**Background**

A toy company supplies a large retail chain that reopens its prices every year. It wants a floor toy that teaches children of four and over to plan a sequence. The product is a small tracked robot figure with a head, two arms and claws. The child enters a row of moves on its chest and the robot drives them, with no phone or app. A plastics moulder with a hand assembly line will make it.

**Goals**

- Eight commands: forward, back, left, right, go, clear, repeat and stop. The stored moves show as coloured lights, and there is sound.
- A step of 150 mm takes no more than 2 s and repeats within 10 mm. Turns are 90 degrees. Floors are hard or short carpet.
- Head, arms and claws can be set in a pose and keep it.
- At least one hour of driving on a charge, recharged from a 5 V USB-C lead.
- Pressing a command must not tip the standing robot.
- Shelf price is 15 pounds, so the works cost may be 6 pounds at most, at 100,000 a year.

**Constraints**

- With its arms down it fits a display carton 225 mm high, 210 wide and 110 deep inside. Mass is 550 g at most.
- It survives a drop of 850 mm, a pull of 90 N on head or arm, and a push of 50 N on a command key or claw. No small part may come off.
- Children will push it along and force its tracks by hand. Neither may break the drive.
- It stands on a 10-degree slope in any pose.
- EN 71-1 and EN IEC 62115 apply. The battery is reached only with a tool.
- Use is indoors and dry, with dust and hair from the floor.
- The maker's moulds take two side slides at most, and it has no ultrasonic welder.

---

**What the child does to it**

Driving is the mild load. The hard ones are the drop, the pull and the forced track. At the 550 g limit a fall of 850 mm brings 0.55 × 9.81 × 0.85 = 4.6 J.

The worst driving case is a turn on the spot, when the tracks scrub sideways. With 5.4 N of weight, friction of 1, 62 mm between wheel centres and 107 mm between belts, the scrubbing moment is 5.4 × 62 / 4 = 84 N mm. That is 0.78 N a track, or 0.011 N m at the belt's pitch radius of 14.4 mm. I add an estimated 0.008 for bending the belt, so each side needs about 0.02 N m.

**Keeping the weight between the tracks**

A figure 200 mm tall on a 62 mm wheelbase wants its heavy parts low. I could stand the cell upright in the torso, where there is room, but that raises the mass for nothing. It lies flat between the gear trains instead, and the motors lie at axle height.

The motors could lie lengthwise, but then each side needs a right-angle gear. Placed back to back across the chassis, two 25 mm cans with 2.3 mm tails take 55 mm of its 77 mm width, and plain spur gears do the rest. The chassis clears the floor by 6.2 mm.

One motor with a shifting gear would save a can, but turning needs two independent tracks. I use two brushed 130-size motors: 12,000 rpm free, 1.8 mN m at stall. Three stages of 10 to 33 teeth give 36 to 1, which is about 500 mm/s and far too quick. Four give 118.6 to 1, so 101 rpm and about 150 mm/s free. At 66% efficiency the stall torque is 0.14 N m. I rate the drive at 0.033 N m, and there it still makes about 115 mm/s. The controller limits each motor to 0.7 A, which gives 0.11 N m.

A bought gearbox would be quicker to design, but moulded acetal gears on 1.5 mm steel pins are this maker's own trade, and the cost aim decides it. Tray and cover part on the axle plane, so every shaft is laid in from above.

A forced track would strip the teeth, so each drive wheel rides on an acetal spider with five spring leaves that click over notches in its bore. Five leaves at about 2.9 N/mm, lifted 1.1 mm, push with 16 N on 45-degree ramps at 9.5 mm radius: 0.15 N m before friction. I estimate 0.16 greased and 0.23 dry, above the drive's 0.11 and below the 0.3 that I estimate for the teeth.

A robot pushed along also generates voltage. When it is off, the slide switch lays the supply rail to ground through 2.2 ohm, which protects the controller.

**Tracks that nobody has to link**

A link track of 18 pads needs 18 pins a side, all fitted by hand. One endless TPE moulding goes on with a stretch. It is 28 mm wide and 4 mm thick. Its grooves, and nicks opposite them, leave 1.2 mm hinges. It is moulded 1.5% short, so it needs no tensioner. Lugs 5 mm wide engage the drive wheel, run in a groove of the front wheel and pass a rail on the side frame, which keeps the belt off the chassis. A small road wheel carries the middle of the lower run.

Drive and front axles are hardened 3.5 mm steel. The bearings are greased plain bores with 0.1 to 0.2 mm of play, as the speed is low.

**Counting steps without a sensor**

An encoder on each side would make the count certain. Instead the controller counts the current ripple of each motor: six pulses a turn, 712 a turn of the wheel, about an eighth of a millimetre each. That costs one shunt a motor. It is the boldest saving here, and it has to be proved.

**A torso that closes in layers**

A front and a back shell would put the seam through both shoulders. I stack a bowl, a band and a top instead, closed by four screws from above that the head then hides. The torso stands open while the leads are plugged in.

Eight separate switches would work, but one silicone mat with carbon pills on the main board replaces them all. A dome gives at about 1 N by estimate. With the mass central, a 460 g robot tips at 4.5 × 31 / 83 = 1.7 N on the upper row, so the dome leaves a margin, but a finger that presses on once the key has bottomed may not.

The lights are fifteen addressable LEDs, five by three, on one data line behind a smoked polycarbonate pane. A 28 mm speaker slides into the band.

**Poses held by rubber rings**

Servos in neck, shoulders and claws would mean five more drives, which 6 pounds can't carry. The child poses them by hand. Neck and shoulders share one joint: a hollow 11.8 mm stub, an acetal flange and a greased O-ring whose 1.8 mm cord is squeezed to 1.45. I estimate that it holds 0.07 N m; a level 15 g arm asks 0.15 N × 30 mm = 0.0045. The claws have a smaller ring on a 4 mm pin. No wire crosses any of these joints.

The arm's stub runs in a long sleeve because of the sideways pull: 90 N × 64 mm over about 147 mm³ at the sleeve's mouth is 39 MPa. ABS takes about 42 for a short time, but the stop's sharp end there is a notch, so that end must be rounded and the stub's wall thickened.

**What the moulds ask**

At 100,000 a year nearly every own piece is an injection moulding. Shells, wheels and chassis are ABS: tough, cheap, and joined by solvent cement where an ultrasonic weld would otherwise serve. Shells are 1.5 to 1.7 mm thick (the band more, for its lips) with 0.6 degrees of draft on most faces. Long posts are cored. Shoulder and display windows shut off between the mould halves, so the top needs no slide. No mould has more than two.

**Building and opening it**

Motors, gears and axles go into the tray, then the front tube and the cover. Side frames, wheels and belts follow. Next come the bowl, the power board at the back, the band, the speaker and the finished keypad. The display and arms are fitted to the top before it closes the torso. The head follows, and ear domes snap on, the right one over its screws. The cell and its door go in last. All leads have keyed plugs, which the model still lacks at the boards.

For service the cell door opens, and above the cell lie the four screws that part torso and chassis. The door's captive M2.5 screw cuts its way through the door's web the first time, and runs in a steel nut in the tray. Foam above the cell leaves it room to swell.

**Check against the brief**

- Commands, lights, sound: met in hardware, with eight keys, fifteen LEDs and a speaker.
- Step time: met on hard floor by calculation, 1.3 s at rated torque and 1.5 s with the cell at 3.3 V, against 2 s. Carpet is to be tested.
- Step within 10 mm and 90-degree turns: to be tested. The ripple count is untried, and tracks slip when they turn. If it fails, encoders and a gyro must be added.
- Poses: to be tested for wear of the rings.
- One hour: not shown. 0.65 Ah × 3.7 V is 2.4 Wh, and 2 W empties it in 1.2 h. But motors at rated torque (1.6 W) and lights (0.4 W) already take that, without idle current or controller, and a cell worn to 80% lasts 0.96 h. The draw has to be measured, and the cell may have to grow. Carpet is to be tested.
- Charging: met, by a USB-C socket and a 0.25 A charger on the power board. A full charge takes at least 0.65 / 0.25 = 2.6 h.
- Tipping at a key: to be tested, 1 N against 1.7 until the key bottoms. If children push harder than 1.7 N, the wheelbase must grow.
- Carton: met, at 201.5 high, 184 wide and 97 deep in 225, 210 and 110.
- Mass: estimated at 460 g, 455 for the pieces and 5 for leads and chips, to be weighed.
- Drop: not met on one wheel by this sum; other landings are to be tested. I estimate that one track bears 450 to 600 N. At 460 g the fall brings 3.8 J, which needs 6.3 mm of give at 600 N, and a square landing on one wheel may not have it: the belt, even squeezed flat, gives 4 mm, and 3.8 J / 4 mm is 950 N. Before release the drive and front axles and their seats must be made stronger, for a force still to be measured, which may cost mass and room in the hubs. The model doesn't have this change yet: it still has the 3.5 mm axles and their present seats.
- Pull of 90 N: to be tested on first mouldings. The head's neck shelf is doubtful, and a sideways pull on an arm may leave a small set at the shoulder's screws. Both have to be calculated, and thickened where they fail. The arm's stub needs the rounding and thicker wall named above, which the model doesn't have yet.
- Push of 50 N: to be tested. The key plate's ears and the finger's lid are the weak places, whose stress must be worked out first.
- Small parts: to be tested with the drops and pulls. Hub caps and finger lids are cemented, and the ear domes rely on their hooks.
- Forced tracks and pushing: to be tested, greased and dry.
- Dust and hair: to be tested, as no bearing has a seal.
- Slope: to be tested. With the mass an estimated 62 mm up and level arms moving it 2 mm forward and 2 up (30 g × 30 mm / 460 g), it tips near 24 degrees. Idle motors and gears must also hold 0.006 N m a side, or it rolls.
- Standards: the cell door needs a tool, as asked. The rest is for the test house.
- Slides and welding: met, with two slides at most, as for the tray's side bosses, and no ultrasonic weld.
- Cost: not costed, so the 6 pounds stay open until parts, moulding and assembly are priced. Own gears, ripple counting, hand-set poses, the one-piece belt and the key mat serve it.

design.py (build123d, millimetres) builds the pieces and their assembly, and ends with product, the parts list, where each made piece names the folder of its shop programs. Its other words: bodies: what moves as one, the first standing still; joins: how the copies of a body hold; joints: a tree, each at 0 in the pose drawn; stops: copies that meet at the end of a range; couples: gears, screws, belts and cables; rolls: how it runs on the floor; cables: drawn only; order: each copy with the way it comes from, and how far; show: about six seconds of the product at work; along: threaded on before the wire is fixed; bends: pressed aside as the other moves; yearly: how many are made in a year; spec: the ratings, loads, sizes and flows of such a product; drives: what moves each axis. Part 1 of 3:

FILE: design.py
"""Tracked push-button coding robot toy. It faces -y; its own left is +x."""

import functools
import math

from build123d import *


# Mouldings and screws
DRAFT = 0.6
SLOPE = math.tan(math.radians(DRAFT))
SHUT_OFF = 3.5  # the draft of faces at which the halves of a mould shut on each other
SHUT_SLOPE = math.tan(math.radians(SHUT_OFF))
SHELL, WALL = 1.7, 1.6
GAP = 0.15  # between mouldings that are put together
SEAM_W, SEAM_DEPTH = 0.5, 0.25  # the fine line over head and flanks
SCREW_D, SCREW_L, SCREW_HEAD_D, SCREW_HEAD_H = 2.3, 8, 4.4, 1.9  # thread-forming pan head
LONG_SCREW_L, WASHER_HEAD_D, WASHER_HEAD_T = 14, 7, 0.6
PILOT, PILOT_DEPTH, CLEAR, BOSS, WELL = 1.9, 7.4, 2.6, 4.8, 5.2
SIDES = (1, -1)

# Tracks
AXLE_Z, AXLE_Y = 17, 31
WHEEL_R, WHEEL_W, WHEEL_X = 13, 28, 67.5
WHEEL_RIM, WHEEL_RECESS = 2.2, 2.5
WHEEL_BORE_R = 9.7
DISH_RIM, DISH_DEPTH, DISH_FLOOR_R = 1.5, 2.4, 9.2  # the front wheel's inner face
DISH_T, DISH_HOLE_R = 1.2, 4
ROAD_R, ROAD_W = 9.5, 9.2
ROAD_DROP = WHEEL_R - ROAD_R
HUB_R, HUB_BORE = 5.7, 8.4
HUB_DEPTH, HUB_INSET, HUB_SEAT = 3.9, 6, 3.2
CAP_D, CAP_H = 9.6, 1.0
BELT_W, BELT_X, BELT_H, PADS = 28, 53.5, 4, 18
BELT_T = 2
PAD_GAP, PAD_GAP_BENT = 2.2, 3.6
BELT_NICK_W, BELT_NICK = 1.6, 0.8  # inside, under each groove: it leaves a hinge of 1.2, so the belt's moulded shape costs the drive only 0.008 N m
LUG_W, LUG_H, LUG_L, WHEEL_SLOTS = 5, 1.5, 2.2, 15  # one lug under each pad, in every second slot of the wheel
BELT_PITCH_R, BELT_STRETCH = 14.4, 0.8  # so much short at each end, it is stretched 1.5%: at 60 Shore A each run pulls 4 N, and the upper one bows 1 with 1.3 free under the torso
GROOVE_W, GROOVE_R = 5.6, 11.2
SHAFT_D, RUN_FIT, PRESS_FIT, GLUE_FIT = 3.5, 0.2, 0.04, 0.1  # every press fit is on a knurl, drawn plain, whose crests make it 0.2 tight
ROAD_PIN_D, ROAD_PIN_L, PIN_HEAD_D, PIN_HEAD_H = 3, 16, 5.5, 1.2
PIN_X = WHEEL_X - HUB_DEPTH + GAP
BUSH_D, BUSH_FLANGE_D, BUSH_FLANGE_T, BUSH_GRIP, BUSH_L = 5.4, 7.4, 1, 8, WHEEL_W - HUB_INSET - HUB_DEPTH + 2 * GAP
FRONT_AXLE_L = 2 * (PIN_X + BUSH_FLANGE_T)  # both kinds of axle are hardened, and bear 600 N on the middle of a track
TUBE_R, FRAME_X = 8.8, 58.1
TUBE_L, TUBE_WALL, TUBE_BOSS_D, TUBE_BOSS_X = 41.5, 1.3, 6.8, 28
FRAME_H, FRAME_WALL, FRAME_SEAT_X, RAIL_H, RAIL_X = 20.8, 1.3, 47, 24.8, BELT_X - LUG_W / 2 - 0.4
FRAME_SCREWS = [(s * 10.5, -3) for s in SIDES]

# Gear train: four stages of 10 to 33 teeth
MODULE, PINION_TEETH, GEAR_TEETH, SHIFT, BACKLASH = 0.5, 10, 33, 0.3, 0.05
STAGE = GEAR_TEETH / PINION_TEETH
CENTRES = MODULE * (PINION_TEETH + GEAR_TEETH) / 2
GEAR_L, GEAR_W, GEAR_PINION_W, PINION_W, SLEEVE_D, GEAR_STEP = 8.8, 2, 3.6, 3.2, 3.4, 2.9
GEAR_PIN_D, GEAR_PIN_L = 1.5, 12  # ISO 2338
GATE_ROOM = 0.4  # for the mark of a gate, as at the end of a gear's pinion
MOTOR_D, MOTOR_FLATS, MOTOR_L, MOTOR_SHAFT_D, MOTOR_SHAFT_L = 20.1, 15.1, 25, 2, 9.4  # 130 size, with the shaft ending inside the tail
MOTOR_NOSE_D, MOTOR_NOSE_L, MOTOR_TAIL_D, MOTOR_TAIL_L, TERMINAL_PITCH, TERMINAL_BACK = 6.15, 1.7, 9.9, 2.3, 7, 22.5
MOTOR_X, MOTOR_Y = 27.6, AXLE_Y - 4 * CENTRES
GEARS = [(MOTOR_X + 2.6 - k * GEAR_STEP, MOTOR_Y + (k + 1) * CENTRES) for k in range(3)]
PINION_X = GEARS[0][0] + GEAR_PINION_W - 1.1
OUTPUT_X, OUTPUT_L, OUTPUT_W, JOURNAL_D, JOURNAL_L = 22.5, 4.7, 3.7, 5.6, 2.5
AXLE_X, AXLE_L, AXLE_BOSS_X = OUTPUT_X - JOURNAL_L, 35, 43

# Slip clutch in each drive wheel, z from the wheel's face
# Five leaves of 2.9 N/mm climb 1.1 mm out of their notches: it slips at 0.16 N m greased and 0.23 dry, above the drive's peak of 0.11 and under the 0.3 that the teeth bear.
LEAVES, LEAF_W, LEAF_T, LEAF_R, LEAF_LEAN, LEAF_END = 5, 5.4, 1.3, 8.3, 3, -5.4
DETENT_R, DETENT_Z, DETENT_TIP, DETENT_RAMP, CREST_R, NOTCH_R = 10, -9, 0.3, 45, 8.9, 10.02
SPIDER_HUB_D, SPIDER_GRIP, SPIDER_Z, SPIDER_DISC = 5.4, 8.5, AXLE_BOSS_X + 2 * GAP - WHEEL_X, HUB_INSET - WHEEL_W - GAP
AXLE_END = AXLE_X + AXLE_L - WHEEL_X

# Chassis, z from the axles
CHASSIS_X, CHASSIS_FRONT, CHASSIS_BACK, CHASSIS_SIDE = 38.6, -23.8, 41.8, 2.3
TRAY_H, COVER_H, HOOD_H, ROOF, HOOD_X = 10.8, 9, 10.4, 1.4, 19.5
COVER_SCREW_X, COVER_SCREW_FRONT, COVER_SCREW_BACK = 32.7, -19.6, 37.4
TAB_X, TAB_W, TAB_T, BARB_W, BARB_H, HOOK_W = 32.15, 8.1, 3.4, 1.4, 4.2, 2.3
BAY_X, BAY_FRONT, BAY_BACK, DOOR_LAP = 17.5, 0.4, 28.8, 0.9
DOOR_SCREW_Y, DOOR_WELL, DOOR_WEB, DOOR_CUP, DOOR_CUP_D, DOOR_CUP_TIP_D = 33.8, 2.3, 1.2, 7.2, 7.6, 5.6
CAPTIVE_D, CAPTIVE_L, CAPTIVE_THREAD, CAPTIVE_NECK_D, CAPTIVE_HOLE, CAPTIVE_HEAD_D = 2.5, 10, 3.6, 1.8, 2.1, 5  # captive, as EN IEC 62115 asks of a battery cover's screw
NUT_FLATS, NUT_H, NUT_Z = 5, 2, -1.8  # ISO 4032 M2.5
BAY_TOP = COVER_H - ROOF
BODY_SCREWS = [(s * 10.5, y) for s in SIDES for y in (5.4, 24.6)]
CELL, CELL_X, CELL_Y = (32.5, 25, 9), -0.7, 15.7  # 902530 pouch, with its protection board folded on the end that the leads leave
CELL_Z = WALL - TRAY_H
FOAM, FOAM_X, FOAM_Y = (12, 13, 7), 8.6, 15  # squeezed 11%, and 24% once the cell has swollen by a tenth
BAY_ROOF = BAY_TOP - WALL
MAIN_PLUGS = {"power": (0, -14), "left motor": (-10.8, -14), "right motor": (10.8, -14), "speaker": (-10, 14), "display": (8, 15.5)}  # on the main board
POWER_PLUGS, DISPLAY_PLUG, PLUG_PITCH = {"cell": (-6, 24), "main": (5, 24)}, (0, 0), 2
CELL_PLUG = (5.8, 13, 4.5)  # JST PH, wire to wire
WIRE_HOLE = (-7.5, 7.5, -18, 1)

# Torso
TORSO_X, TORSO_Y, TORSO_R = 53, 39.4, 14
BOTTOM_Z, WAIST_Z, CHEST_Z, TOP_Z = 26, 60, 87.5, 122
BAND_H = CHEST_Z - WAIST_Z
BAND_LEAN = BAND_H * SLOPE
BOWL_ROWS = [
    (WAIST_Z, TORSO_X, 0, 0, TORSO_R), (55, 52.6, 0.1, 0.2, 13.9), (50, 51.1, 0.2, 0.7, 13.4), (45, 48.4, 0.3, 1.6, 12.5), (40, 44.5, 0.4, 2.9, 11.4),
    (35.3, 39.5, 0.6, 4.6, 10.2), (31.5, 34.7, 1, 6.6, 9.2), (28.6, 29.6, 1.8, 8.8, 8.4), (26.8, 24.6, 3, 11, 7.6), (BOTTOM_Z, 19, 4.8, 13.4, 7)]
BOWL_WALL = 1.5
TOP_SHAPE = dict(rise=TOP_Z - CHEST_Z, side=27, front=15, back=15.5, corner=13)
LIP_H, LIP_IN, BAND_WALL, BAND_PARTING = 1.5, 1.3, 2.75, 4
TORSO_SCREWS, TORSO_SCREW_Z = [(s * 15, y) for s in SIDES for y in (-4, 14.5)], 100  # driven from above, under the head
PILLAR_D, PILLAR_FLARE, PILLAR_WALL = 6, 4.6, 1.2
SPEAKER_D, SPEAKER_RIM, SPEAKER_H, MAGNET_D = 28, 2.4, 5, 16
SPEAKER_Y, SPEAKER_Z = TORSO_Y - BAND_WALL - 0.1, WAIST_Z + BAND_PARTING + 10
SPEAKER_TAG_PITCH, SPEAKER_TAG_UP = 12, 10  # its tags lie over the magnet, between the cradle's lips
GRILLE_HOLE, GRILLE_PITCH = 1.8, 3.8
BOARD_T = 1.6
POWER_BOARD, POWER_Z = (-41, 41, 19.8, 36.4), 58
POWER_SCREWS, POWER_RIB_DROP = [(s * 37, 24.5) for s in SIDES], 2  # the posts' ribs end under the lamp's leads
USB, USB_X, USB_MOUTH_Y, USB_TONGUE_Y = (8.94, 6.8, 3.26), -25, 39.3, 38.2  # USB Type-C receptacle
SWITCH, SWITCH_X, SWITCH_Y, SWITCH_KNOB, SWITCH_TRAVEL = (12.7, 6.6, 6.3), 25, 33, 3.8, 2.4  # SS12D06
SWITCH_PINS, SWITCH_HOLE = [(k * 4.7, 0) for k in (-1, 0, 1)], 1.7
LAMP_D, LAMP_X, LAMP_Y, LAMP_RISE, LAMP_PINS, LAMP_HOLE = 3, -35, 32.9, 2, [(s * 1.27, 0) for s in SIDES], 0.9  # T-1 LED on bent leads, lit while the cell charges

# Keypad, z from the plate's face
KEYPAD_Y, KEYPAD_Z = -42.2, 73.5
KEY_D, KEY_H, KEY_PITCH_X, KEY_PITCH_Z = 15.6, 4.3, 19.2, 19
KEYS = [((column - 1.5) * KEY_PITCH_X, (0.5 - row) * KEY_PITCH_Z) for row in range(2) for column in range(4)]
KEY_COLOURS = ["Blue", "Red", "Yellow", "Green", "Yellow", "Orange", "Blue", "Green"]
KEY_TRAVEL, KEY_FLANGE_D, KEY_FLANGE_T, KEY_FLATS, KEY_WALL, KEY_FOOT_W = 1.7, 18.6, 1, 17.5, 1.3, 3
RIM_W, RIM_H, RIM_R, RIM_PROUD, RIM_OPENING = 80.4, 41.8, 10, 1.3, 8.5
PLATE_T, PLATE_EDGE, PLATE_LEG_W, RIM_DEPTH, EAR_T, EAR_X = 3, 9.7, 8.4, 7.9, 1.5, 43.2
MAIN_BOARD, MAIN_DEPTH, MAT, MAT_T = (73, 42), 9.4, (70, 36), 1
PILL_D, PILL_T, PILL_PROUD, PILL_GAP = 3, 0.5, 0.2, 1.1  # a pill closes its comb 0.9 before its key bottoms, so that a tilted key closes it too
MAT_WEB, MAT_PRELOAD, MAT_VENT = 0.5, 0.3, (1.5, 0.3)
BACKING_X, BACKING_W, BACKING_LAP = 28.5, 6, 2.3
MAIN_SCREWS = [(s * KEY_PITCH_X, t * 16.6) for s in SIDES for t in SIDES]

# Display, z from the frame's face
DISPLAY_Y, DISPLAY_Z, DISPLAY_TILT = -41.6, 106.4, 10
BEZEL, BEZEL_R, BEZEL_T, WINDOW = (38.8, 23.8), 2.8, 1.3, (32.8, 18.4)
PANE, PANE_T, PANE_LIP = (35.2, 20.6), 1.2, 5.4
PIXEL, PIXEL_PITCH, PIXEL_COLUMNS, PIXEL_ROWS = (4.8, 4), (5.9, 5.1), 5, 3
CELLS = [(column - (PIXEL_COLUMNS - 1) / 2, (PIXEL_ROWS - 1) / 2 - row) for row in range(PIXEL_ROWS) for column in range(PIXEL_COLUMNS)]
LED, LED_ROW_PITCH = (5, 5, 1.6), 5.5  # PLCC-4 5050
LEDS = [(u * PIXEL_PITCH[0], v * LED_ROW_PITCH) for u, v in CELLS]
LIT = ["green", None, "yellow", "red", "blue", "blue", None, None, "blue", "red", "blue", "orange", "yellow", "green", "orange"]
GRID, GRID_T, GRID_FOOT, LED_GAP = (32.8, 18.2), 1, (1.3, 13), 0.2
GRID_DEPTH = GRID_T + LED_GAP + LED[2]
DISPLAY_BOARD_T, HOLDER_BACK, HOLDER_WALL = 1.2, 9.6, 1.3
HOLDER_SCREWS, HOLDER_SCREW_Z, HOLDER_REACH = [(s * 21.6, -29) for s in SIDES], 100.6, 4.6

# Friction pivots of neck and shoulders
# The greased ring is stretched 5% on the stub and squeezed 20%, and a joint holds about 0.07 N m; a level arm asks 0.004.
STUB_D, STUB_BORE, STUB_BOSS_D, STUB_RIB = 11.8, 8.5, 4.4, 1.3
NECK_GRIP, NECK_LAND_D, NECK_LAND_H, STOP_W, STOP_H, NECK_STOP_R = 7.1, 15, 0.3, 2.4, 1.85, 15
ARM_GRIP, ARM_STOP_R, ARM_STOP_H, ARM_STOP_ANGLE, ARM_PAD_D = 16.5, 7.7, 6.5, 120, 16.2
PIVOT_FLANGE_D, PIVOT_FLANGE_T, PIVOT_KEY_L = 15.4, 2, 2
RING_BORE, RING_CORD, RING_FITTED = 11.2, 1.8, 1.45
NECK_STUB_L, ARM_STUB_L = NECK_GRIP + RING_FITTED, ARM_GRIP + RING_FITTED
NECK_TURN, ARM_BACK, ARM_FORWARD = 45, 20, 120

# Arms
SHOULDER_X, SHOULDER_Y, SHOULDER_Z = 60, 4, 105
SHOULDER, SHOULDER_R, SHOULDER_CAP_L = (-9.5, 9.5, -14.5, 11), 3.6, 6.7
SOCKET_L, SHELF_DROP, SHELF_T, SHELF_END_X, SHELF_SCREW_XS, TIE_Z, BRACE_Z, TIE_T = 23, 11.5, 3.1, 20, (23.5, 33), 94.5, 99.5, 1.9
ARM_SWING, ARM_SPLAY = 15, 8.5
ARM_W, ARM_D, WRIST_W, ARM_TOP, ARM_ROUND, ARM_EDGE = 17.8, 17.4, 19.6, 8.3, 14.5, 1.2
UPPER_ARM_L, FOREARM_L = 25.3, 22
SPIGOT_L, SPIGOT_T, SPIGOT_IN = 2.8, 1.2, 1.1
FINGER_D = 12.6
FINGER_WALL, FINGER_RIM, FINGER_LID_T, TENON_W, TENON_L, TENON_X = 1.6, 1, 1.2, 9.8, 10, -3  # the tenon reaches over finger and knuckle
KNUCKLE_X, KNUCKLE_R, INNER_BACK_X, INNER_BACK_R, INNER_TIP, INNER_HOLLOW, INNER_CROOK_X = -1.1, 5.1, -15.7, 13.4, (-7.8, -25.8), (-8.4, -17.5), -7.6  # from the wrist's middle
OUTER_ROOT, OUTER_BACK, OUTER_TIP, OUTER_HOLLOW, OUTER_CROOK_Z = (4.2, 7), (14.2, -13), (5.6, -25.2), (6.1, -15), -7
FINGER_TIP_R, FINGER_EDGE = 0.7, 0.6
HINGE_LUG, HINGE_LUG_R, HINGE_LUG_W = (0.3, -6.1), 5.7, 5.4  # the red finger's lug, between the cheeks of the green knuckle
FORK, FORK_R, CLAW_CLOSE = (-0.2, -6.4), 6.6, 40  # room for the lug until the tips meet
HINGE_PIN_D, HINGE_PIN_SEAT, CLAW_RING, CLAW_RING_FITTED, CLAW_RING_ROOM = 4, 1.8, (4, 1), 0.8, 1.3  # the greased ring, squeezed 20% on the pin, holds 0.01 N m; the finger's weight asks 0.0002

# Head, from its centre
HEAD_R, HEAD_Y, HEAD_Z = 42.8, 6, 158.7
HEAD_FLOOR = TOP_Z + NECK_LAND_H - HEAD_Z
EAR_R, EAR_RING_X, EAR_FLOOR_X, EAR_DOME_R, EAR_DOME_X = 16.2, 45, 40.4, 12.9, 48
EAR_HOOK_R, EAR_HOOK_W, EAR_HOOK_T, EAR_BARB, EAR_CATCH = 11.4, 4, 1, 0.55, 6
HEAD_SCREWS, HEAD_LIP_IN, HEAD_LIP_T, HEAD_BEAD = [(0, s * 6.2) for s in SIDES], 1.15, 1, 7
FACE = [(0, 31.3), (10.7, 30.3), (19.7, 27.1), (26.3, 22.6), (29.8, 17.6), (31.7, 8.5), (31.8, -2), (30.3, -10.1), (27.3, -14.9), (20.4, -19.6), (11, -22.7), (0, -23.7)]
FACE_TAB_W, FACE_TAB_Z, FACE_TAB_T = 16, 3, 1.4
EYE_D, EYE_OUT, EYE_UP, EYE_SUNK, EYE_BULGE = 22.4, 27, 23.5, 1.2, 0.9  # out from the face's axis and up from level, in degrees
PUPIL_D, PUPIL_OUT, PUPIL_T = 12.4, 23.8, 1.1
STUD_D, STUD_HEAD_D, STUD_HEAD_H, STUD_SEAT_Y = 3, 5, 1.1, -34.6
NOSE_R, NOSE_Z, NOSE_PROUD = 3.1, 1.7, 2
MOUTH_CORNER, MOUTH_CORNER_R, UPPER_LIP_Z, LOWER_LIP_Z = (8.4, -6.8), 1, -8.7, -15.6
MOUTH_PLATE, MOUTH_T, MOUTH_PEGS, MOUTH_SEAT_Y = (-15, 15, -17.5, -5.5), 1.4, [(s * 11.6, -11.5) for s in SIDES], -35
TONGUE, TONGUE_Z = (12.4, 7), -14.6

AXES = {"x": (Plane.YZ, 1), "y": (Plane.XZ, -1), "z": (Plane.XY, 1)}
CUT, KEEP = Mode.SUBTRACT, Mode.INTERSECT
KEYPAD_AT = Plane((0, KEYPAD_Y, KEYPAD_Z), (1, 0, 0), (0, -1, 0)).location
DISPLAY_AT = Pos(0, DISPLAY_Y, DISPLAY_Z) * Rot(90 - DISPLAY_TILT, 0, 0)
ELBOW_AT = Pos(GAP + 0.1, 0, ARM_TOP) * Rot(0, -ARM_SPLAY, 0) * Pos(ARM_W / 2, 0, -UPPER_ARM_L)  # from the shoulder's pivot
ARM_PIVOT_AT = Plane((0, 0, 0), (0, 1, 0), (-1, 0, 0)).location  # a pivot's z points into its host, its y to the stop


# Sketches and features that the pieces share

def slab(x0, x1, y0, y1, r=0):
    with BuildSketch() as sketch:
        with Locations(((x0 + x1) / 2, (y0 + y1) / 2)):
            RectangleRounded(abs(x1 - x0), abs(y1 - y0), r) if r else Rectangle(abs(x1 - x0), abs(y1 - y0))
    return sketch.sketch


def panel(w, h, r=0, at=(0, 0)):
    return slab(at[0] - w / 2, at[0] + w / 2, at[1] - h / 2, at[1] + h / 2, r)


def figure(points, radii=None):
    """A polygon; radii: {corner's index: radius}."""
    with BuildSketch() as sketch:
        Polygon(*points, align=None)
        for k, r in (radii or {}).items():
            fillet(sketch.vertices().sort_by_distance((*points[k], 0))[0], r)
    return sketch.sketch


def smooth(points):
    with BuildSketch() as sketch:
        with BuildLine():
            Spline(*points, periodic=True)
        make_face()
    return sketch.sketch


def both_halves(points):
    return points + [(-x, y) for x, y in points[-2:0:-1]]


def lug(at, toward, d=BOSS):
    """A round boss, tied to the wall at y = toward."""
    with BuildSketch() as sketch:
        with Locations(at):
            Circle(d / 2)
        add(slab(at[0] - d / 3, at[0] + d / 3, at[1], toward))
    return sketch.sketch


def strut(start, end, width):
    """A straight rib from one point to another, as seen from above."""
    with BuildSketch() as sketch:
        with Locations(((start[0] + end[0]) / 2, (start[1] + end[1]) / 2)):
            Rectangle(math.dist(start, end), width, rotation=math.degrees(math.atan2(end[1] - start[1], end[0] - start[0])))
    return sketch.sketch


def drafted(face, height, angle):
    with BuildPart() as part:
        extrude(face, height, dir=(0, 0, 1))
        if angle:
            draft(part.faces().sort_by(Axis.Z)[1:-1], Plane.XY, angle)
    return part.solid()


def prism(outlines, axis, start, end, taper=0, mode=Mode.ADD):
    """Extrudes outlines along an axis; they narrow by the taper from start to end. Across x they are drawn in y and z, across y in x and z."""
    plane, way = AXES[axis]
    solids = [drafted(face, abs(end - start), taper) for outline in (outlines if isinstance(outlines, list) else [outlines]) for face in outline.faces()]
    solids = [solid.mirror(Plane.XY) if (end - start) * way < 0 else solid for solid in solids]
    add([solid.moved(plane.offset(start * way).location) for solid in solids], mode=mode)


def rods(spots, axis, start, end, d, d_end=None, mode=Mode.ADD):
    """Round bosses or holes along an axis, d across at start and d_end at end."""
    plane, way = AXES[axis]
    bases = [Plane(plane.offset(start * way).from_local_coords(spot), plane.x_dir, plane.z_dir * math.copysign(1, (end - start) * way)) for spot in spots]
    with Locations(*(base.location for base in bases)):
        if d_end:
            Cone(d / 2, d_end / 2, abs(end - start), align=(Align.CENTER, Align.CENTER, Align.MIN), mode=mode)
        else:
            Cylinder(d / 2, abs(end - start), align=(Align.CENTER, Align.CENTER, Align.MIN), mode=mode)


def posts(spots, axis, tip, root, d=BOSS, mode=Mode.ADD):
    """Drafted bosses or wells, d across at the tip."""
    rods(spots, axis, tip, root, d, d + 2 * SLOPE * abs(root - tip), mode)


def pilots(spots, axis, mouth, end, d=PILOT):
    """Drafted holes for the screws to form their threads in."""
    rods(spots, axis, mouth, end, d, d - 2 * SLOPE * abs(end - mouth), CUT)


def turned(points, radii=None, mode=Mode.ADD):
    """Revolves a profile of (r, z) about z."""
    revolve(Plane.XZ * figure(points, radii), Axis.Z, mode=mode)


def polar(r, angle):
    return r * math.cos(math.radians(angle)), r * math.sin(math.radians(angle))


def ring_outline(inner_d, outer_d):
    with BuildSketch() as sketch:
        Circle(outer_d / 2)
        Circle(inner_d / 2, mode=CUT)
    return sketch.sketch


def hexagon(flats):
    return figure([polar(flats / math.sqrt(3), 60 * k) for k in range(6)])


def fan(inner, outer, start, end):
    """A piece of a ring, between two angles from +y."""
    with BuildSketch() as sketch:
        add(figure([(0, 0), *(polar(2 * outer, 90 + start + (end - start) * k / 4) for k in range(5))]))
        Circle(outer, mode=KEEP)
        if inner:
            Circle(inner, mode=CUT)
    return sketch.sketch


def rib(profile, x, root, tip):
    """An upright rib at x, its profile drawn in y and z; it thins from root to tip."""
    with BuildPart() as part:
        prism(panel(1.25 + 2 * SLOPE * abs(tip - root), 2 * TORSO_X, at=(x, 0)), "z", root, tip, DRAFT)
        prism(figure(profile), "x", x - 2, x + 2, mode=KEEP)
    return part.part


CENTRE = [(0, 0)]


# Tracks and wheels. A wheel's z points outward from its outer face.

BELT_Y = AXLE_Y - BELT_STRETCH


BELT_LENGTH = 2 * math.pi * BELT_PITCH_R + 4 * BELT_Y


def belt_point(s, out):
    """The point s along the belt's pitch line from its rear end, and out from its inside."""
    arc = math.pi * BELT_PITCH_R
    half, s = divmod(s + arc / 2, BELT_LENGTH / 2)
    x, y = polar(WHEEL_R + out, math.degrees(min(s, arc) / BELT_PITCH_R) - 90)
    way = -1 if half % 2 else 1
    return way * (x + BELT_Y - max(s - arc, 0)), way * y


def belt_tooth(s, foot, foot_w, tip, tip_w):
    """A groove or lug across the belt, from one level to another."""
    return figure([belt_point(s + u / 2, out) for u, out in ((-foot_w, foot), (foot_w, foot), (tip_w, tip), (-tip_w, tip))][::1 if tip < foot else -1])


def make_belt():
    """Stiff pads on thin hinges, moulded as one endless loop."""
    pitch = BELT_LENGTH / PADS
    with BuildPart() as belt:
        with BuildSketch():
            SlotCenterToCenter(2 * BELT_Y, 2 * (WHEEL_R + BELT_H))
            SlotCenterToCenter(2 * BELT_Y, 2 * WHEEL_R, mode=CUT)
            for s in ((k + 0.5) * pitch for k in range(PADS)):
                gap = PAD_GAP if abs(belt_point(s, 0)[0]) <= BELT_Y else PAD_GAP_BENT
                add([belt_tooth(s, BELT_H + 0.3, gap, BELT_T, gap - 0.6), belt_tooth(s, -0.3, BELT_NICK_W, BELT_NICK, BELT_NICK_W - 0.4)], mode=CUT)
        extrude(amount=BELT_W / 2, both=True)
        with BuildSketch():  # drive lugs
            add([belt_tooth(k * pitch, 0.3, LUG_L, -LUG_H, 2 * LUG_L / 3) for k in range(PADS)])
        extrude(amount=LUG_W / 2, both=True)
    return belt.part


def wheel_face(rim_r, bore, hub_end, back_bore=None):
    """The dished face and hub that all wheels have, out to the rim. The bore has its size along the seat and widens behind it, or else tapers to back_bore."""
    floor, web, land = -WHEEL_RECESS - 1.8, -HUB_DEPTH - WALL, -HUB_DEPTH - HUB_SEAT
    mouth, hub = (back_bore / 2, back_bore / 2 + 1.4) if back_bore else (bore / 2 + 0.02 + 1.5 * SLOPE * (land - hub_end), bore / 2 + 1.5)
    seat = [] if back_bore else [(bore / 2, land), (bore / 2 + 0.02, land - 0.4)]
    turned([(mouth, hub_end + 0.3), (mouth + 0.3, hub_end), (hub, hub_end), (hub + 1.5 * SLOPE * (web - hub_end), web), (HUB_R - 0.6, web), (HUB_R, floor), (rim_r, floor), (rim_r, -WHEEL_RECESS),
            (HUB_R + 0.2, -WHEEL_RECESS), (HUB_R, 0), (HUB_BORE / 2 + 0.3, 0), (HUB_BORE / 2, -0.3), (HUB_BORE / 2, 1 - HUB_DEPTH), (HUB_BORE / 2 - 0.3, -HUB_DEPTH),
            (bore / 2 + 0.3, -HUB_DEPTH), (bore / 2, -HUB_DEPTH - 0.3), *seat], {9: 0.6})


GROOVE_OUT = BELT_X + GROOVE_W / 2 - WHEEL_X
IDLER_STEP, IDLER_END, IDLER_MOUTH_R = GROOVE_OUT - GROOVE_W - 0.8, DISH_T - WHEEL_W, WHEEL_R - 1.5
RIM_INSIDE = [(WHEEL_BORE_R - SLOPE * WHEEL_W, -WHEEL_RECESS - 0.1), (WHEEL_R - WHEEL_RIM - 0.5, -WHEEL_RECESS), (WHEEL_R - WHEEL_RIM, 0)]


def make_idler_wheel():
    with BuildPart() as wheel:
        turned([(WHEEL_R, 0), (WHEEL_R, GROOVE_OUT + 0.2), (GROOVE_R, GROOVE_OUT), (GROOVE_R, GROOVE_OUT - GROOVE_W), (WHEEL_R, GROOVE_OUT - GROOVE_W - 0.2),  # groove for the lugs
                (WHEEL_R, IDLER_END), (IDLER_MOUTH_R, IDLER_END), (IDLER_MOUTH_R - 0.1, IDLER_STEP - WALL), (WHEEL_BORE_R, IDLER_STEP), *RIM_INSIDE], {0: 0.9, 11: 0.6})
        wheel_face(WHEEL_R - WHEEL_RIM, BUSH_D + 2 * SLOPE * BUSH_L + RUN_FIT, HUB_INSET - WHEEL_W, BUSH_D + RUN_FIT)
    return wheel.part


def make_idler_dish():
    """In the wheel's coordinates. It closes the wheel's inner side, and the tube's end lies in its hollow; their seam is under the belt."""
    floor, spigot = DISH_DEPTH - WHEEL_W, IDLER_MOUTH_R - GLUE_FIT / 2
    with BuildPart() as dish:
        turned([(WHEEL_R, IDLER_END), (WHEEL_R, -WHEEL_W), (WHEEL_R - DISH_RIM, -WHEEL_W), (DISH_FLOOR_R, floor), (DISH_HOLE_R, floor), (DISH_HOLE_R, floor + DISH_T),
                (spigot - 0.5, floor + DISH_T), (spigot - 0.05, floor + DISH_T - 0.5), (spigot, IDLER_END)], {1: 0.7, 2: 1.2, 3: 0.8})
    return dish.part


def make_idler_bush():
    """Pressed on the front axle until it meets the tube. The idler runs on its whole length. z = 0 under the flange."""
    r, bore = BUSH_D / 2, (SHAFT_D - PRESS_FIT) / 2
    with BuildPart() as bush:
        turned([(bore, BUSH_FLANGE_T), (BUSH_FLANGE_D / 2, BUSH_FLANGE_T), (BUSH_FLANGE_D / 2, 0), (r + SLOPE * BUSH_L, 0), (r, 0.3 - BUSH_L), (r - 0.15, -BUSH_L),
                (bore + 0.25, -BUSH_L), (bore + SLOPE * (BUSH_L - BUSH_GRIP), 0.4 - BUSH_L), (bore, -BUSH_GRIP)])
    return bush.part


NOTCH_ANGLES = [(k + 0.5) * 360 / WHEEL_SLOTS for k in range(WHEEL_SLOTS)]
LEAF_ANGLES = NOTCH_ANGLES[::WHEEL_SLOTS // LEAVES]


def detent(tip_r, foot_r):
    """Corners of a notch or detent on +x."""
    foot = DETENT_TIP / 2 + (tip_r - foot_r) / math.tan(math.radians(DETENT_RAMP))
    return [(foot_r, -foot), (tip_r, -DETENT_TIP / 2), (tip_r, DETENT_TIP / 2), (foot_r, foot)]


def make_drive_wheel():
    """It rides on the spider's hub, and is driven by the spider's detents in the notches of its bore."""
    pitch, floor, flare = 360 / WHEEL_SLOTS, -WHEEL_RECESS - 1.8, SLOPE * (WHEEL_W + DETENT_Z)
    notches = [Vector(corner).rotate(Axis.Z, at) for at in NOTCH_ANGLES for corner in detent(NOTCH_R + flare, CREST_R + flare)]
    with BuildPart() as wheel:
        turned([(WHEEL_R + SLOPE * GROOVE_OUT, 0), (WHEEL_R, GROOVE_OUT), (WHEEL_R - SLOPE * (WHEEL_W + GROOVE_OUT), -WHEEL_W), (LEAF_R, -WHEEL_W), (LEAF_R, -WHEEL_RECESS), *RIM_INSIDE[1:]], {0: 0.9, 6: 0.6})
        slot = figure([(GROOVE_R - 0.2, -1.3), (WHEEL_R + 0.6, -1.9), (WHEEL_R + 0.6, 1.9), (GROOVE_R - 0.2, 1.3)])
        prism([slot.rotate(Axis.Z, k * pitch) for k in range(WHEEL_SLOTS)], "z", -WHEEL_W, GROOVE_OUT, DRAFT, CUT)  # slots for the lugs
        prism(figure([(at.X, at.Y) for at in notches]), "z", -WHEEL_W, floor, DRAFT, CUT)
        wheel_face(WHEEL_R - WHEEL_RIM, SPIDER_HUB_D + RUN_FIT, HUB_INSET - WHEEL_W)
    return wheel.part


def spider_plan(r):
    return figure([polar(r / math.cos(math.pi / LEAVES), at + 180 / LEAVES) for at in LEAF_ANGLES], dict.fromkeys(range(LEAVES), r - 4.3))


def make_clutch_spider():
    """In the wheel's coordinates. Its hub is pressed on the axle, and takes the screw that keeps the wheel on."""
    half, hub_end, land = 180 / LEAVES, GAP - HUB_DEPTH, -HUB_DEPTH - HUB_SEAT
    apex = LEAF_W / 2 / math.sin(math.radians(half))
    between = Pos(apex, 0) * figure([(0, 0), polar(LEAF_R, -half), polar(LEAF_R, half)])
    with BuildPart() as spider:
        prism(spider_plan(LEAF_R), "z", LEAF_END, SPIDER_Z, LEAF_LEAN)
        prism(spider_plan(LEAF_R - LEAF_T), "z", LEAF_END, SPIDER_DISC, LEAF_LEAN, CUT)
        prism([between.rotate(Axis.Z, at + half) for at in LEAF_ANGLES], "z", LEAF_END, SPIDER_DISC, DRAFT, CUT)
        prism([figure(detent(DETENT_R, LEAF_R - 0.3)).rotate(Axis.Z, at) for at in LEAF_ANGLES], "z", DETENT_Z, LEAF_END, DRAFT)
        turned([(DETENT_R + 0.1, DETENT_Z + 1.2), (WHEEL_R, DETENT_Z + 1.2), (WHEEL_R, LEAF_END), (CREST_R - 0.1, LEAF_END)], mode=CUT)
        turned([(0, hub_end), (SPIDER_HUB_D / 2 - 0.3, hub_end), (SPIDER_HUB_D / 2, hub_end - 0.3), (SPIDER_HUB_D / 2, land), (SPIDER_HUB_D / 2 + 1.5 * SLOPE * (land - SPIDER_DISC), SPIDER_DISC), (0, SPIDER_DISC)])
        rods(CENTRE, "z", SPIDER_Z, AXLE_END, SHAFT_D - PRESS_FIT, mode=CUT)
        rods(CENTRE, "z", SPIDER_Z, AXLE_END - SPIDER_GRIP, SHAFT_D + GAP, SHAFT_D - PRESS_FIT, CUT)
        rods(CENTRE, "z", SPIDER_Z, SPIDER_Z + 0.4, SHAFT_D + 0.7, SHAFT_D, CUT)
        pilots(CENTRE, "z", hub_end, AXLE_END)
    return spider.part


def make_road_wheel():
    with BuildPart() as wheel:
        turned([(ROAD_R - 1.5 * SLOPE * ROAD_W, 0), (ROAD_R, -ROAD_W), (ROAD_R - WALL, -ROAD_W), (ROAD_R - 2, -WHEEL_RECESS), (ROAD_R - 1.8, 0)], {0: 0.8, 4: 0.5})
        wheel_face(ROAD_R - 1.5, ROAD_PIN_D + RUN_FIT, -ROAD_W)
    return wheel.part


def make_hub_cap():
    r, depth = (HUB_BORE - GLUE_FIT) / 2, HUB_DEPTH - 1.6
    with BuildPart() as cap:
        turned([(0, CAP_H), (CAP_D / 2, CAP_H), (CAP_D / 2, 0), (r, 0), (r, 0.4 - depth), (r - 0.3, -depth), (r - 1.15, -depth), (r - 1.2, -0.2), (0, -0.2)], {1: 0.6})
    return cap.part


def make_road_pin():
    """Headed, knurled at its tip. z = 0 under the head."""
    r = ROAD_PIN_D / 2
    with BuildPart() as pin:
        turned([(0, PIN_HEAD_H), (PIN_HEAD_D / 2, PIN_HEAD_H), (PIN_HEAD_D / 2, 0), (r, 0), (r, 0.4 - ROAD_PIN_L), (r - 0.3, -ROAD_PIN_L), (0, -ROAD_PIN_L)], {1: 0.4})
    return pin.part


def knurled_axle(length):
    """Knurled at both ends."""
    with BuildPart() as axle:
        rods(CENTRE, "z", 0, length, SHAFT_D)
        chamfer(axle.edges().filter_by(GeomType.CIRCLE), 0.3)
    return axle.part


def make_drive_axle():
    return knurled_axle(AXLE_L)


def make_front_axle():
    return knurled_axle(FRONT_AXLE_L)


TUBE_FLAT = CHASSIS_FRONT + AXLE_Y - 0.05
TAB_END, BARB_FRONT = COVER_SCREW_FRONT + 2.6, CHASSIS_FRONT + WALL + 0.1


def barbs(side, play=0):
    """Both sides of its screw, a tube's tab hooks behind the front wall of tray and cover."""
    return [slab(side * (TAB_X + s * (TAB_W / 2 + play)), side * (TAB_X + s * (TAB_W / 2 - BARB_W - play)), BARB_FRONT - play, TAB_END + play) for s in SIDES]


def make_tube_half():
    """Along x from the middle seam; the same piece serves both sides, turned over. The front axle runs through both halves."""
    inner, boss_end, hole = TUBE_R - TUBE_WALL, PIN_X - BUSH_L, SHAFT_D + GAP
    with BuildPart() as bore:
        rods(CENTRE, "x", 0, TUBE_L - WALL, 2 * inner, 2 * (inner - SLOPE * TUBE_L))
        prism(figure([(0, TUBE_FLAT - 1.4), (TUBE_L, TUBE_FLAT - 1.9), (TUBE_L, TUBE_R), (0, TUBE_R)]), "z", -TUBE_R, TUBE_R, mode=CUT)
        posts(CENTRE, "x", TUBE_BOSS_X, TUBE_L, TUBE_BOSS_D, CUT)
        prism([panel(1.3, 2 * TUBE_R), panel(2 * TUBE_R, 1.3)], "x", TUBE_L, TUBE_BOSS_X + 0.3, DRAFT, CUT)  # ribs that carry the axle's boss
    with BuildPart() as tube:
        rods(CENTRE, "x", 0, TUBE_L, 2 * TUBE_R)
        chamfer(tube.edges().filter_by(GeomType.CIRCLE), 0.3)
        flat = figure([(TUBE_FLAT, 0), (TUBE_FLAT - SLOPE * TUBE_R, TUBE_R), (TUBE_R + 1, TUBE_R), (TUBE_R + 1, -TUBE_R), (TUBE_FLAT - SLOPE * TUBE_R, -TUBE_R)])
        prism(flat, "x", 0, CHASSIS_X + GAP, mode=CUT)  # lies on the chassis
        add(bore.part, mode=CUT)
        posts(CENTRE, "x", boss_end, TUBE_L, TUBE_BOSS_D)
        rods(CENTRE, "x", TUBE_L, boss_end, hole, mode=CUT)
        posts(CENTRE, "x", TUBE_L, TUBE_BOSS_X, hole, CUT)
        rods(CENTRE, "x", TUBE_BOSS_X + 0.4, TUBE_BOSS_X, hole + 0.2, hole + 1.1, CUT)
        screw_y, hook_y = COVER_SCREW_FRONT + AXLE_Y, BARB_FRONT + AXLE_Y
        prism([slab(TAB_X - TAB_W / 2, TAB_X + TAB_W / 2, TUBE_FLAT - 0.5, TAB_END + AXLE_Y), slab(0, HOOK_W, TUBE_FLAT - 0.5, hook_y + 0.5)], "z", -TAB_T / 2, TAB_T / 2)
        for s in SIDES:  # hooks behind the front wall
            prism([Pos(0, AXLE_Y) * barb for barb in barbs(1)] + [slab(0, HOOK_W, hook_y, hook_y + 1.8)], "z", 0, s * BARB_H, DRAFT)
        rods([(TAB_X, screw_y)], "z", -TAB_T, TAB_T, CLEAR, mode=CUT)
    return tube.part


def frame_outline(inset, height=FRAME_H):
    with BuildSketch() as sketch:
        Rectangle(2 * (AXLE_Y - 11.5 - inset), height - 2 * inset)
        with Locations(*((s * AXLE_Y, 0) for s in SIDES)):
            Circle(WHEEL_R + 0.6 + inset, mode=CUT)
    return sketch.sketch


def make_side_frame():
    """z outward from the chassis' side. Its taller part is a rail for the belt's lugs, and keeps the belt off the chassis."""
    face, seat, road = FRAME_X - CHASSIS_X, FRAME_SEAT_X - CHASSIS_X, [(0, -ROAD_DROP)]
    pin_end, rail = PIN_X - ROAD_PIN_L - CHASSIS_X, RAIL_X - CHASSIS_X
    with BuildPart() as frame:
        prism(frame_outline(0, RAIL_H), "z", 0.1, rail, DRAFT)
        prism([figure([(s * 16, rail), (s * 20, rail - 0.9), (s * 20, rail)]) for s in SIDES], "y", -RAIL_H, RAIL_H, mode=CUT)
        prism(frame_outline(0), "z", 0.1, face, DRAFT)
        prism(frame_outline(FRAME_WALL, RAIL_H), "z", 0.1, rail - 2, DRAFT, CUT)
        prism(frame_outline(FRAME_WALL), "z", 0.1, face - WALL, DRAFT, CUT)
        posts(road, "z", pin_end - WALL, face - 0.5, 6)
        posts(FRAME_SCREWS, "z", seat - 1, face - 0.5, WELL + 2.4)
        posts(FRAME_SCREWS, "z", seat + WALL, face, WELL, CUT)
        rods(FRAME_SCREWS, "z", seat - 1, seat, BOSS + 0.5, BOSS + GAP, CUT)
        rods(FRAME_SCREWS, "z", seat, seat + WALL, CLEAR, mode=CUT)
        rods(road, "z", pin_end, face, ROAD_PIN_D - PRESS_FIT, mode=CUT)
        rods(road, "z", face - 0.4, face, ROAD_PIN_D - PRESS_FIT, ROAD_PIN_D + 0.7, CUT)
    return frame.part


# Drive. A gear's z points outward; each has a tooth on +x.

def gear_outline(teeth, shift):
    """Involute teeth, 20 degrees."""
    angle, pitch = math.radians(20), MODULE * teeth / 2
    base, tip, root = pitch * math.cos(angle), pitch + MODULE * (1 + shift), pitch - MODULE * (1.25 - shift)
    involute = lambda a: math.tan(a) - a
    thickness = MODULE * (math.pi / 2 + 2 * shift * math.tan(angle)) - BACKLASH
    half = lambda r: math.degrees(thickness / (2 * pitch) + involute(angle) - involute(math.acos(min(base / r, 1))))
    start = max(base, root)
    flank = [start + (tip - start) * f for f in (0, 0.15, 0.4, 0.7, 1)]
    edges = []
    for at in (k * 360 / teeth for k in range(teeth)):
        up, down = [polar(r, at - half(r)) for r in flank], [polar(r, at + half(r)) for r in flank[::-1]]
        edges += [Edge.make_spline([Vector(p) for p in up]), Edge.make_line(up[-1], down[0]), Edge.make_spline([Vector(p) for p in down])]
        edges += [Edge.make_three_point_arc(down[-1], polar(root, at + 180 / teeth), polar(start, at + 360 / teeth - half(start)))] if start > root else [Edge.make_line(down[-1], polar(root, at + 360 / teeth - half(root)))]
    return Face(Wire(edges))


def make_pinion():
    with BuildPart() as pinion:
        extrude(gear_outline(PINION_TEETH, SHIFT), PINION_W)
        rods(CENTRE, "z", 0, PINION_W, MOTOR_SHAFT_D - PRESS_FIT, mode=CUT)
        rods(CENTRE, "z", 0, 0.3, MOTOR_SHAFT_D + 0.5, MOTOR_SHAFT_D - PRESS_FIT, CUT)
    return pinion.part


def make_compound_gear():
    with BuildPart() as gear:
        extrude(gear_outline(PINION_TEETH, SHIFT), GEAR_PINION_W)
        extrude(Pos(0, 0, GEAR_PINION_W) * gear_outline(GEAR_TEETH, -SHIFT), GEAR_W)
        posts(CENTRE, "z", GEAR_L, GEAR_PINION_W + GEAR_W, SLEEVE_D)
        rods(CENTRE, "z", 0, GEAR_L, GEAR_PIN_D + 0.12, mode=CUT)
    return gear.part


def make_output_gear():
    """Pressed on the axle; its hub is the axle's inner journal."""
    with BuildPart() as gear:
        extrude(Pos(0, 0, OUTPUT_L - OUTPUT_W) * gear_outline(GEAR_TEETH, -SHIFT), OUTPUT_W)
        rods(CENTRE, "z", 0, OUTPUT_L - OUTPUT_W, JOURNAL_D + 2)
        rods(CENTRE, "z", -JOURNAL_L, 0, JOURNAL_D)
        turned([(3.2, OUTPUT_L), (6.1, OUTPUT_L), (6, OUTPUT_L - OUTPUT_W + WALL), (3.3, OUTPUT_L - OUTPUT_W + WALL)], mode=CUT)
        rods(CENTRE, "z", -JOURNAL_L, OUTPUT_L, SHAFT_D - PRESS_FIT, mode=CUT)
        rods(CENTRE, "z", OUTPUT_L, OUTPUT_L - 0.3, SHAFT_D + 0.5, SHAFT_D - PRESS_FIT, CUT)
    return gear.part

def make_motor_can():
    """130 size; z = 0 at its face, its flats across y, its two tags on +y."""
    with BuildPart() as can:
        with BuildSketch():
            Circle(MOTOR_D / 2)
            Rectangle(MOTOR_D, MOTOR_FLATS, mode=KEEP)
        extrude(amount=-MOTOR_L)
        rods(CENTRE, "z", 0, MOTOR_NOSE_L, MOTOR_NOSE_D)
        rods(CENTRE, "z", -MOTOR_L, -MOTOR_L - MOTOR_TAIL_L, MOTOR_TAIL_D)
        prism([panel(1.6, 2.4, at=(s * TERMINAL_PITCH / 2, MOTOR_FLATS / 2 + 0.8)) for s in SIDES], "z", -TERMINAL_BACK - 0.2, -TERMINAL_BACK + 0.2)
        rods(CENTRE, "z", -MOTOR_L - MOTOR_TAIL_L, MOTOR_NOSE_L, MOTOR_SHAFT_D + 0.06, mode=CUT)
        rods(CENTRE, "z", -17.1, -2.9, 13.4, mode=CUT)
    return can.part


def make_motor_rotor():
    with BuildPart() as rotor:
        rods(CENTRE, "z", 0.2 - MOTOR_L - MOTOR_TAIL_L, MOTOR_SHAFT_L, MOTOR_SHAFT_D)
        rods(CENTRE, "z", -17, -3, 12.7)
    return rotor.part


# Chassis. Tray and cover part on the plane of the axles, and each holds half of every bearing.

def chassis_plan(side=0, end=0):
    return slab(side - CHASSIS_X, CHASSIS_X - side, CHASSIS_FRONT + end, CHASSIS_BACK - end, 1.4 if side else 3.2)


def chassis_tub(height, side=0, end=0):
    with BuildPart() as tub:
        prism(chassis_plan(side, end), "z", 0, height, DRAFT)
        fillet(tub.edges().group_by(Axis.Z)[-1 if height > 0 else 0], 1 if side else 2.6)
    return tub.part


def bearing_blocks():
    """The motors' front walls, and the blocks under gear pins and axles."""
    (x1, y1), (x2, y2), (x3, y3) = GEARS
    blocks = [(MOTOR_X + 0.05, x1 - GATE_ROOM, MOTOR_Y - 4.8, y1 + 3), (x2 - 2.7, x2 - GATE_ROOM, y2 - 2.7, y2 + 2.7), (x3 - 2.7, x3 - GATE_ROOM, y3 - 2.7, y3 + 1.8),
              (x3 + GEAR_L + 0.2, CHASSIS_X, y3 - 1.9, y3 + 1.9), (AXLE_X + 0.4, OUTPUT_X - 0.1, AXLE_Y - 4.6, CHASSIS_BACK),
              (OUTPUT_X + OUTPUT_L + 0.2, OUTPUT_X + OUTPUT_L + 1.8, AXLE_Y + 2, CHASSIS_BACK)]
    return [slab(s * a, s * b, c, d) for s in SIDES for a, b, c, d in blocks]


GEAR_BOSS_X = GEARS[0][0] + GEAR_L + 2.6
PIN_SEATS = [(y, x + (GEAR_L - GEAR_PIN_L) / 2 - 0.1, x + (GEAR_L + GEAR_PIN_L) / 2 + 0.1, GEAR_PIN_D + 0.04) for x, y in GEARS]
BORES = [(MOTOR_Y, MOTOR_X - 0.5, GEARS[0][0] + 0.5, MOTOR_NOSE_D + 0.1), (MOTOR_Y, PINION_X, MOTOR_X + MOTOR_SHAFT_L + 0.4, MOTOR_SHAFT_D + 0.8), *PIN_SEATS,
         (GEARS[0][1], CHASSIS_X - CHASSIS_SIDE - 0.5, GEARS[0][0] + GEAR_L + 0.2, SLEEVE_D + 0.7),
         (AXLE_Y, AXLE_X - 0.5, OUTPUT_X, JOURNAL_D + RUN_FIT), (AXLE_Y, CHASSIS_X - CHASSIS_SIDE - 0.5, AXLE_BOSS_X + 0.5, SHAFT_D + RUN_FIT)]
TAB_NOTCHES = [slab(-HOOK_W - GAP, HOOK_W + GAP, CHASSIS_FRONT - 0.5, CHASSIS_FRONT + WALL + 0.5),
               *(slab(s * (TAB_X - TAB_W / 2 - GAP), s * (TAB_X + TAB_W / 2 + GAP), CHASSIS_FRONT - 0.5, TAB_END + GAP + GATE_ROOM) for s in SIDES)]
FRONT_SCREWS = [(s * TAB_X, COVER_SCREW_FRONT) for s in SIDES]
BACK_SCREWS = [(s * COVER_SCREW_X, COVER_SCREW_BACK) for s in SIDES]
COVER_DOWELS = [(s * 12, CHASSIS_BACK - 3) for s in SIDES]


def half_bearings(way):
    """Adds the half bosses that stand out of a chassis half, and cuts its half bores and the notches for the tube's tabs."""
    with BuildPart() as bosses:
        for s in SIDES:
            rods([(AXLE_Y, 0)], "x", s * AXLE_BOSS_X, s * (CHASSIS_X - 1), 6.4)
            rods([(GEARS[0][1], 0)], "x", s * GEAR_BOSS_X, s * (CHASSIS_X - 1), 7)
        split(bisect_by=Plane.XY, keep=Keep.TOP if way > 0 else Keep.BOTTOM)
    add(bosses.part)
    add(chassis_bores(), mode=CUT)
    prism(TAB_NOTCHES, "z", -TAB_T / 2, TAB_T / 2, mode=CUT)
    prism([barb for s in SIDES for barb in barbs(s, 0.1)], "z", -BARB_H - GAP, BARB_H + GAP, mode=CUT)


def pin_leads():
    """Funnels over the gear pins' seats in the tray: they catch a pin that lies 0.6 off, along or across."""
    with BuildPart() as leads:
        prism([slab(s * (start - 0.4), s * (end + 0.4), y - d / 2 - 0.4, y + d / 2 + 0.4) for s in SIDES for y, start, end, d in PIN_SEATS], "z", 0, -0.45, 40)
    return leads.part


@functools.cache
def chassis_bores():
    with BuildPart() as bores:
        for s in SIDES:
            for y, start, end, d in BORES:
                rods([(y, 0)], "x", s * start, s * end, d)
    return bores.part


def door_outline(grow):
    with BuildSketch() as sketch:
        add(slab(-BAY_X - DOOR_LAP - grow, BAY_X + DOOR_LAP + grow, BAY_FRONT + GAP - grow, BAY_BACK + DOOR_LAP + grow, 1.5))
        add(slab(-3.9 - grow, 3.9 + grow, BAY_BACK - 4, DOOR_SCREW_Y + 3.9 + grow, 3.8 + grow))
    return sketch.sketch


def bay_plan(grow):
    return slab(-BAY_X - grow, BAY_X + grow, BAY_FRONT - grow, BAY_BACK + grow, 1 + grow)


BAY_SLOT = slab(-5.5, 5.5, BAY_FRONT - 4.2, BAY_FRONT + 1.6)  # for the cell's leads and the door's tongue
DOOR_SEAT, DOOR_SCREW = DOOR_CUP - TRAY_H, [(0, DOOR_SCREW_Y)]


def make_chassis_tray():
    floor = WALL - TRAY_H
    with BuildPart() as room:
        add(chassis_tub(floor, CHASSIS_SIDE, WALL))
        prism(bearing_blocks(), "z", floor, 0, DRAFT, CUT)
        prism([lug(at, CHASSIS_FRONT) for at in FRONT_SCREWS] + [lug(at, CHASSIS_BACK) for at in BACK_SCREWS + COVER_DOWELS], "z", floor, 0, DRAFT, CUT)
        prism([slab(s * 1, s * (MOTOR_X - MOTOR_L - 0.3), MOTOR_Y - 7, MOTOR_Y + 7) for s in SIDES], "z", floor, 0, DRAFT, CUT)
        prism([panel(1.2, 12, at=(s * x, MOTOR_Y)) for s in SIDES for x in (10, 22)], "z", floor, -MOTOR_FLATS / 2, mode=CUT)
    with BuildPart() as bay:
        prism(bay_plan(0), "z", floor, BAY_ROOF, DRAFT)
        prism([panel(4, 1.2, at=(0, FOAM_Y + s * (CELL_PLUG[1] / 2 + 0.7))) for s in SIDES], "z", BAY_ROOF, BAY_ROOF - 2.2, DRAFT, CUT)  # the plug lies between these and the pads
        prism(slab(CELL_X + CELL[0] / 2 + 0.5, BAY_X + 1, BAY_FRONT - 1, CELL_Y + 5), "z", BAY_ROOF, floor, DRAFT, CUT)  # locates the cell, and leaves room at the back for its leads
    with BuildPart() as tray:
        add(chassis_tub(-TRAY_H))
        add(room.part, mode=CUT)
        prism(bay_plan(2.6), "z", floor, floor + 1.4)
        prism(bay_plan(WALL), "z", floor, BAY_TOP, DRAFT)
        rods(DOOR_SCREW, "z", floor, NUT_Z + NUT_H, DOOR_CUP_D + 3.6, NUT_FLATS + 3.4)
        prism(slab(-3.4, 3.4, BAY_BACK + 0.5, CHASSIS_BACK - 1.2), "z", floor, floor + 1.4)
        add(bay.part, mode=CUT)
        prism([door_outline(GAP), panel(2 * (BAY_X + DOOR_LAP + GAP + GATE_ROOM), 8, 0.4, (0, CELL_Y))], "z", -TRAY_H, floor, mode=CUT)  # with room for a fingernail and for the mark of the door's gate
        rods(DOOR_SCREW, "z", floor, DOOR_SEAT, DOOR_CUP_D + 0.4, DOOR_CUP_TIP_D + 0.4, CUT)
        rods(DOOR_SCREW, "z", DOOR_SEAT, NUT_Z, CAPTIVE_D + 0.4, mode=CUT)
        prism(Pos(*DOOR_SCREW[0]) * hexagon(NUT_FLATS + GAP), "z", NUT_Z, NUT_Z + NUT_H, mode=CUT)
        rods(DOOR_SCREW, "z", NUT_Z + NUT_H - 0.4, NUT_Z + NUT_H, NUT_FLATS, NUT_FLATS + 1.2, CUT)
        prism(BAY_SLOT, "z", BAY_TOP, floor, SHUT_OFF, CUT)
        for s in SIDES:
            posts(FRAME_SCREWS, "x", s * FRAME_SEAT_X, s * (CHASSIS_X - 1))
            pilots(FRAME_SCREWS, "x", s * FRAME_SEAT_X, s * (CHASSIS_X - 0.2))
        half_bearings(-1)
        add(pin_leads(), mode=CUT)
        rods([(MOTOR_Y, 0)], "x", -3, 3, MOTOR_TAIL_D + 0.1, mode=CUT)
        pilots(FRONT_SCREWS + BACK_SCREWS, "z", 0, floor)
        pilots(COVER_DOWELS, "z", 0, -8, 2.15)
        rods(COVER_DOWELS, "z", 0, -0.5, 2.8, 2, CUT)
        rods(BODY_SCREWS, "z", BAY_ROOF, BAY_TOP, CLEAR, mode=CUT)
    return tray.part


FRONT_SEAT, BACK_SEAT = BARB_H + WALL, WALL


def valley(x, z):
    """The cover is lower in the middle, where the torso sits on it."""
    return figure([(-x, z), (x, z), (x + 5.2, z + 2.8), (-x - 5.2, z + 2.8)])


def make_gearbox_cover():
    with BuildPart() as room:
        add(chassis_tub(HOOD_H - ROOF, CHASSIS_SIDE, WALL))
        prism(valley(HOOD_X + 0.5, BAY_TOP), "y", CHASSIS_FRONT, CHASSIS_BACK, mode=CUT)
        prism(bearing_blocks() + [lug(at, CHASSIS_BACK) for at in COVER_DOWELS], "z", HOOD_H - ROOF, 0, DRAFT, CUT)
        corners = [(MOTOR_X + 0.6, CHASSIS_FRONT, COVER_SCREW_FRONT + 3.9), (OUTPUT_X + OUTPUT_L + 1, AXLE_Y + 2.4, CHASSIS_BACK)]
        prism([slab(s * x, s * CHASSIS_X, a, b) for s in SIDES for x, a, b in corners], "z", HOOD_H - ROOF, 0, DRAFT, CUT)
    with BuildPart() as cover:
        add(chassis_tub(HOOD_H))
        prism(valley(HOOD_X, COVER_H), "y", CHASSIS_FRONT, CHASSIS_BACK, mode=CUT)
        add(room.part, mode=CUT)
        for screws, seat in ((FRONT_SCREWS, FRONT_SEAT), (BACK_SCREWS, BACK_SEAT)):
            prism([panel(6.6, WELL, 1, (x + math.copysign(0.3, x), y)) for x, y in screws], "z", HOOD_H, seat, DRAFT, CUT)
            rods(screws, "z", 0, seat, CLEAR, mode=CUT)
        half_bearings(1)
        rods(COVER_DOWELS, "z", 0, -2.5, 2, 1.9)
        posts(DOOR_SCREW, "z", NUT_Z + NUT_H + 0.2, BAY_TOP, NUT_FLATS)  # keeps the door's nut in its pocket
        pilots(DOOR_SCREW, "z", NUT_Z + NUT_H + 0.2, BAY_TOP, CAPTIVE_D + 0.5)
        rods(BODY_SCREWS, "z", BAY_TOP, COVER_H, 4.6, mode=CUT)
        prism(slab(*WIRE_HOLE, 2), "z", BAY_TOP, COVER_H, mode=CUT)
    return cover.part


def make_cell_door():
    """z = 0 on the tray's underside. Its screw is driven once through the tight hole in the web; undone, the thread backs into the cup and stays there."""
    tongue = [(1.8, WALL - 0.2), (0.7, 3), (-2, 3), (-2, WALL + 0.3), (GAP, WALL + 0.1), (GAP, WALL - 0.2)]  # its heel is sloped, and swings clear of the cell
    with BuildPart() as door:
        prism(door_outline(0), "z", 0, WALL)
        prism(Pos(BAY_FRONT, 0) * figure(tongue), "x", -4, 4)
        rods(DOOR_SCREW, "z", WALL, DOOR_CUP, DOOR_CUP_D, DOOR_CUP_TIP_D)
        posts(DOOR_SCREW, "z", DOOR_WELL, 0, CAPTIVE_HEAD_D + 0.4, CUT)
        rods(DOOR_SCREW, "z", 0, DOOR_CUP, CAPTIVE_HOLE, mode=CUT)
        posts(DOOR_SCREW, "z", DOOR_WELL + DOOR_WEB, DOOR_CUP, CAPTIVE_D + 0.4, CUT)
    return door.part


def make_door_screw():
    r, neck, run = CAPTIVE_D / 2, CAPTIVE_NECK_D / 2, CAPTIVE_THREAD - CAPTIVE_L
    with BuildPart() as screw:
        turned([(0, -CAPTIVE_L), (r - 0.3, -CAPTIVE_L), (r, 0.3 - CAPTIVE_L), (r, run), (neck, run), (neck, 0), (CAPTIVE_HEAD_D / 2, 0), (CAPTIVE_HEAD_D / 2, 0.9), (1.45, 2.1), (0, 2.1)])
        prism([panel(2.4, 0.5), panel(0.5, 2.4)], "z", 2.1, 0.9, mode=CUT)
    return screw.part


def make_door_nut():
    with BuildPart() as nut:
        prism(hexagon(NUT_FLATS), "z", 0, NUT_H)
        rods(CENTRE, "z", 0, NUT_H, CAPTIVE_D, mode=CUT)
    return nut.part


def block(w, d, h, r=0):
    with BuildPart() as part:
        prism(panel(w, d, r), "z", 0, h)
    return part.part


def make_cell():
    with BuildPart() as cell:
        prism(slab(-CELL[1] / 2, CELL[1] / 2, 0, CELL[2], 2), "x", -CELL[0] / 2, CELL[0] / 2)
    return cell.part


def make_cell_plug():
    return block(*CELL_PLUG)


def make_foam_pad():
    return block(*FOAM, 1)
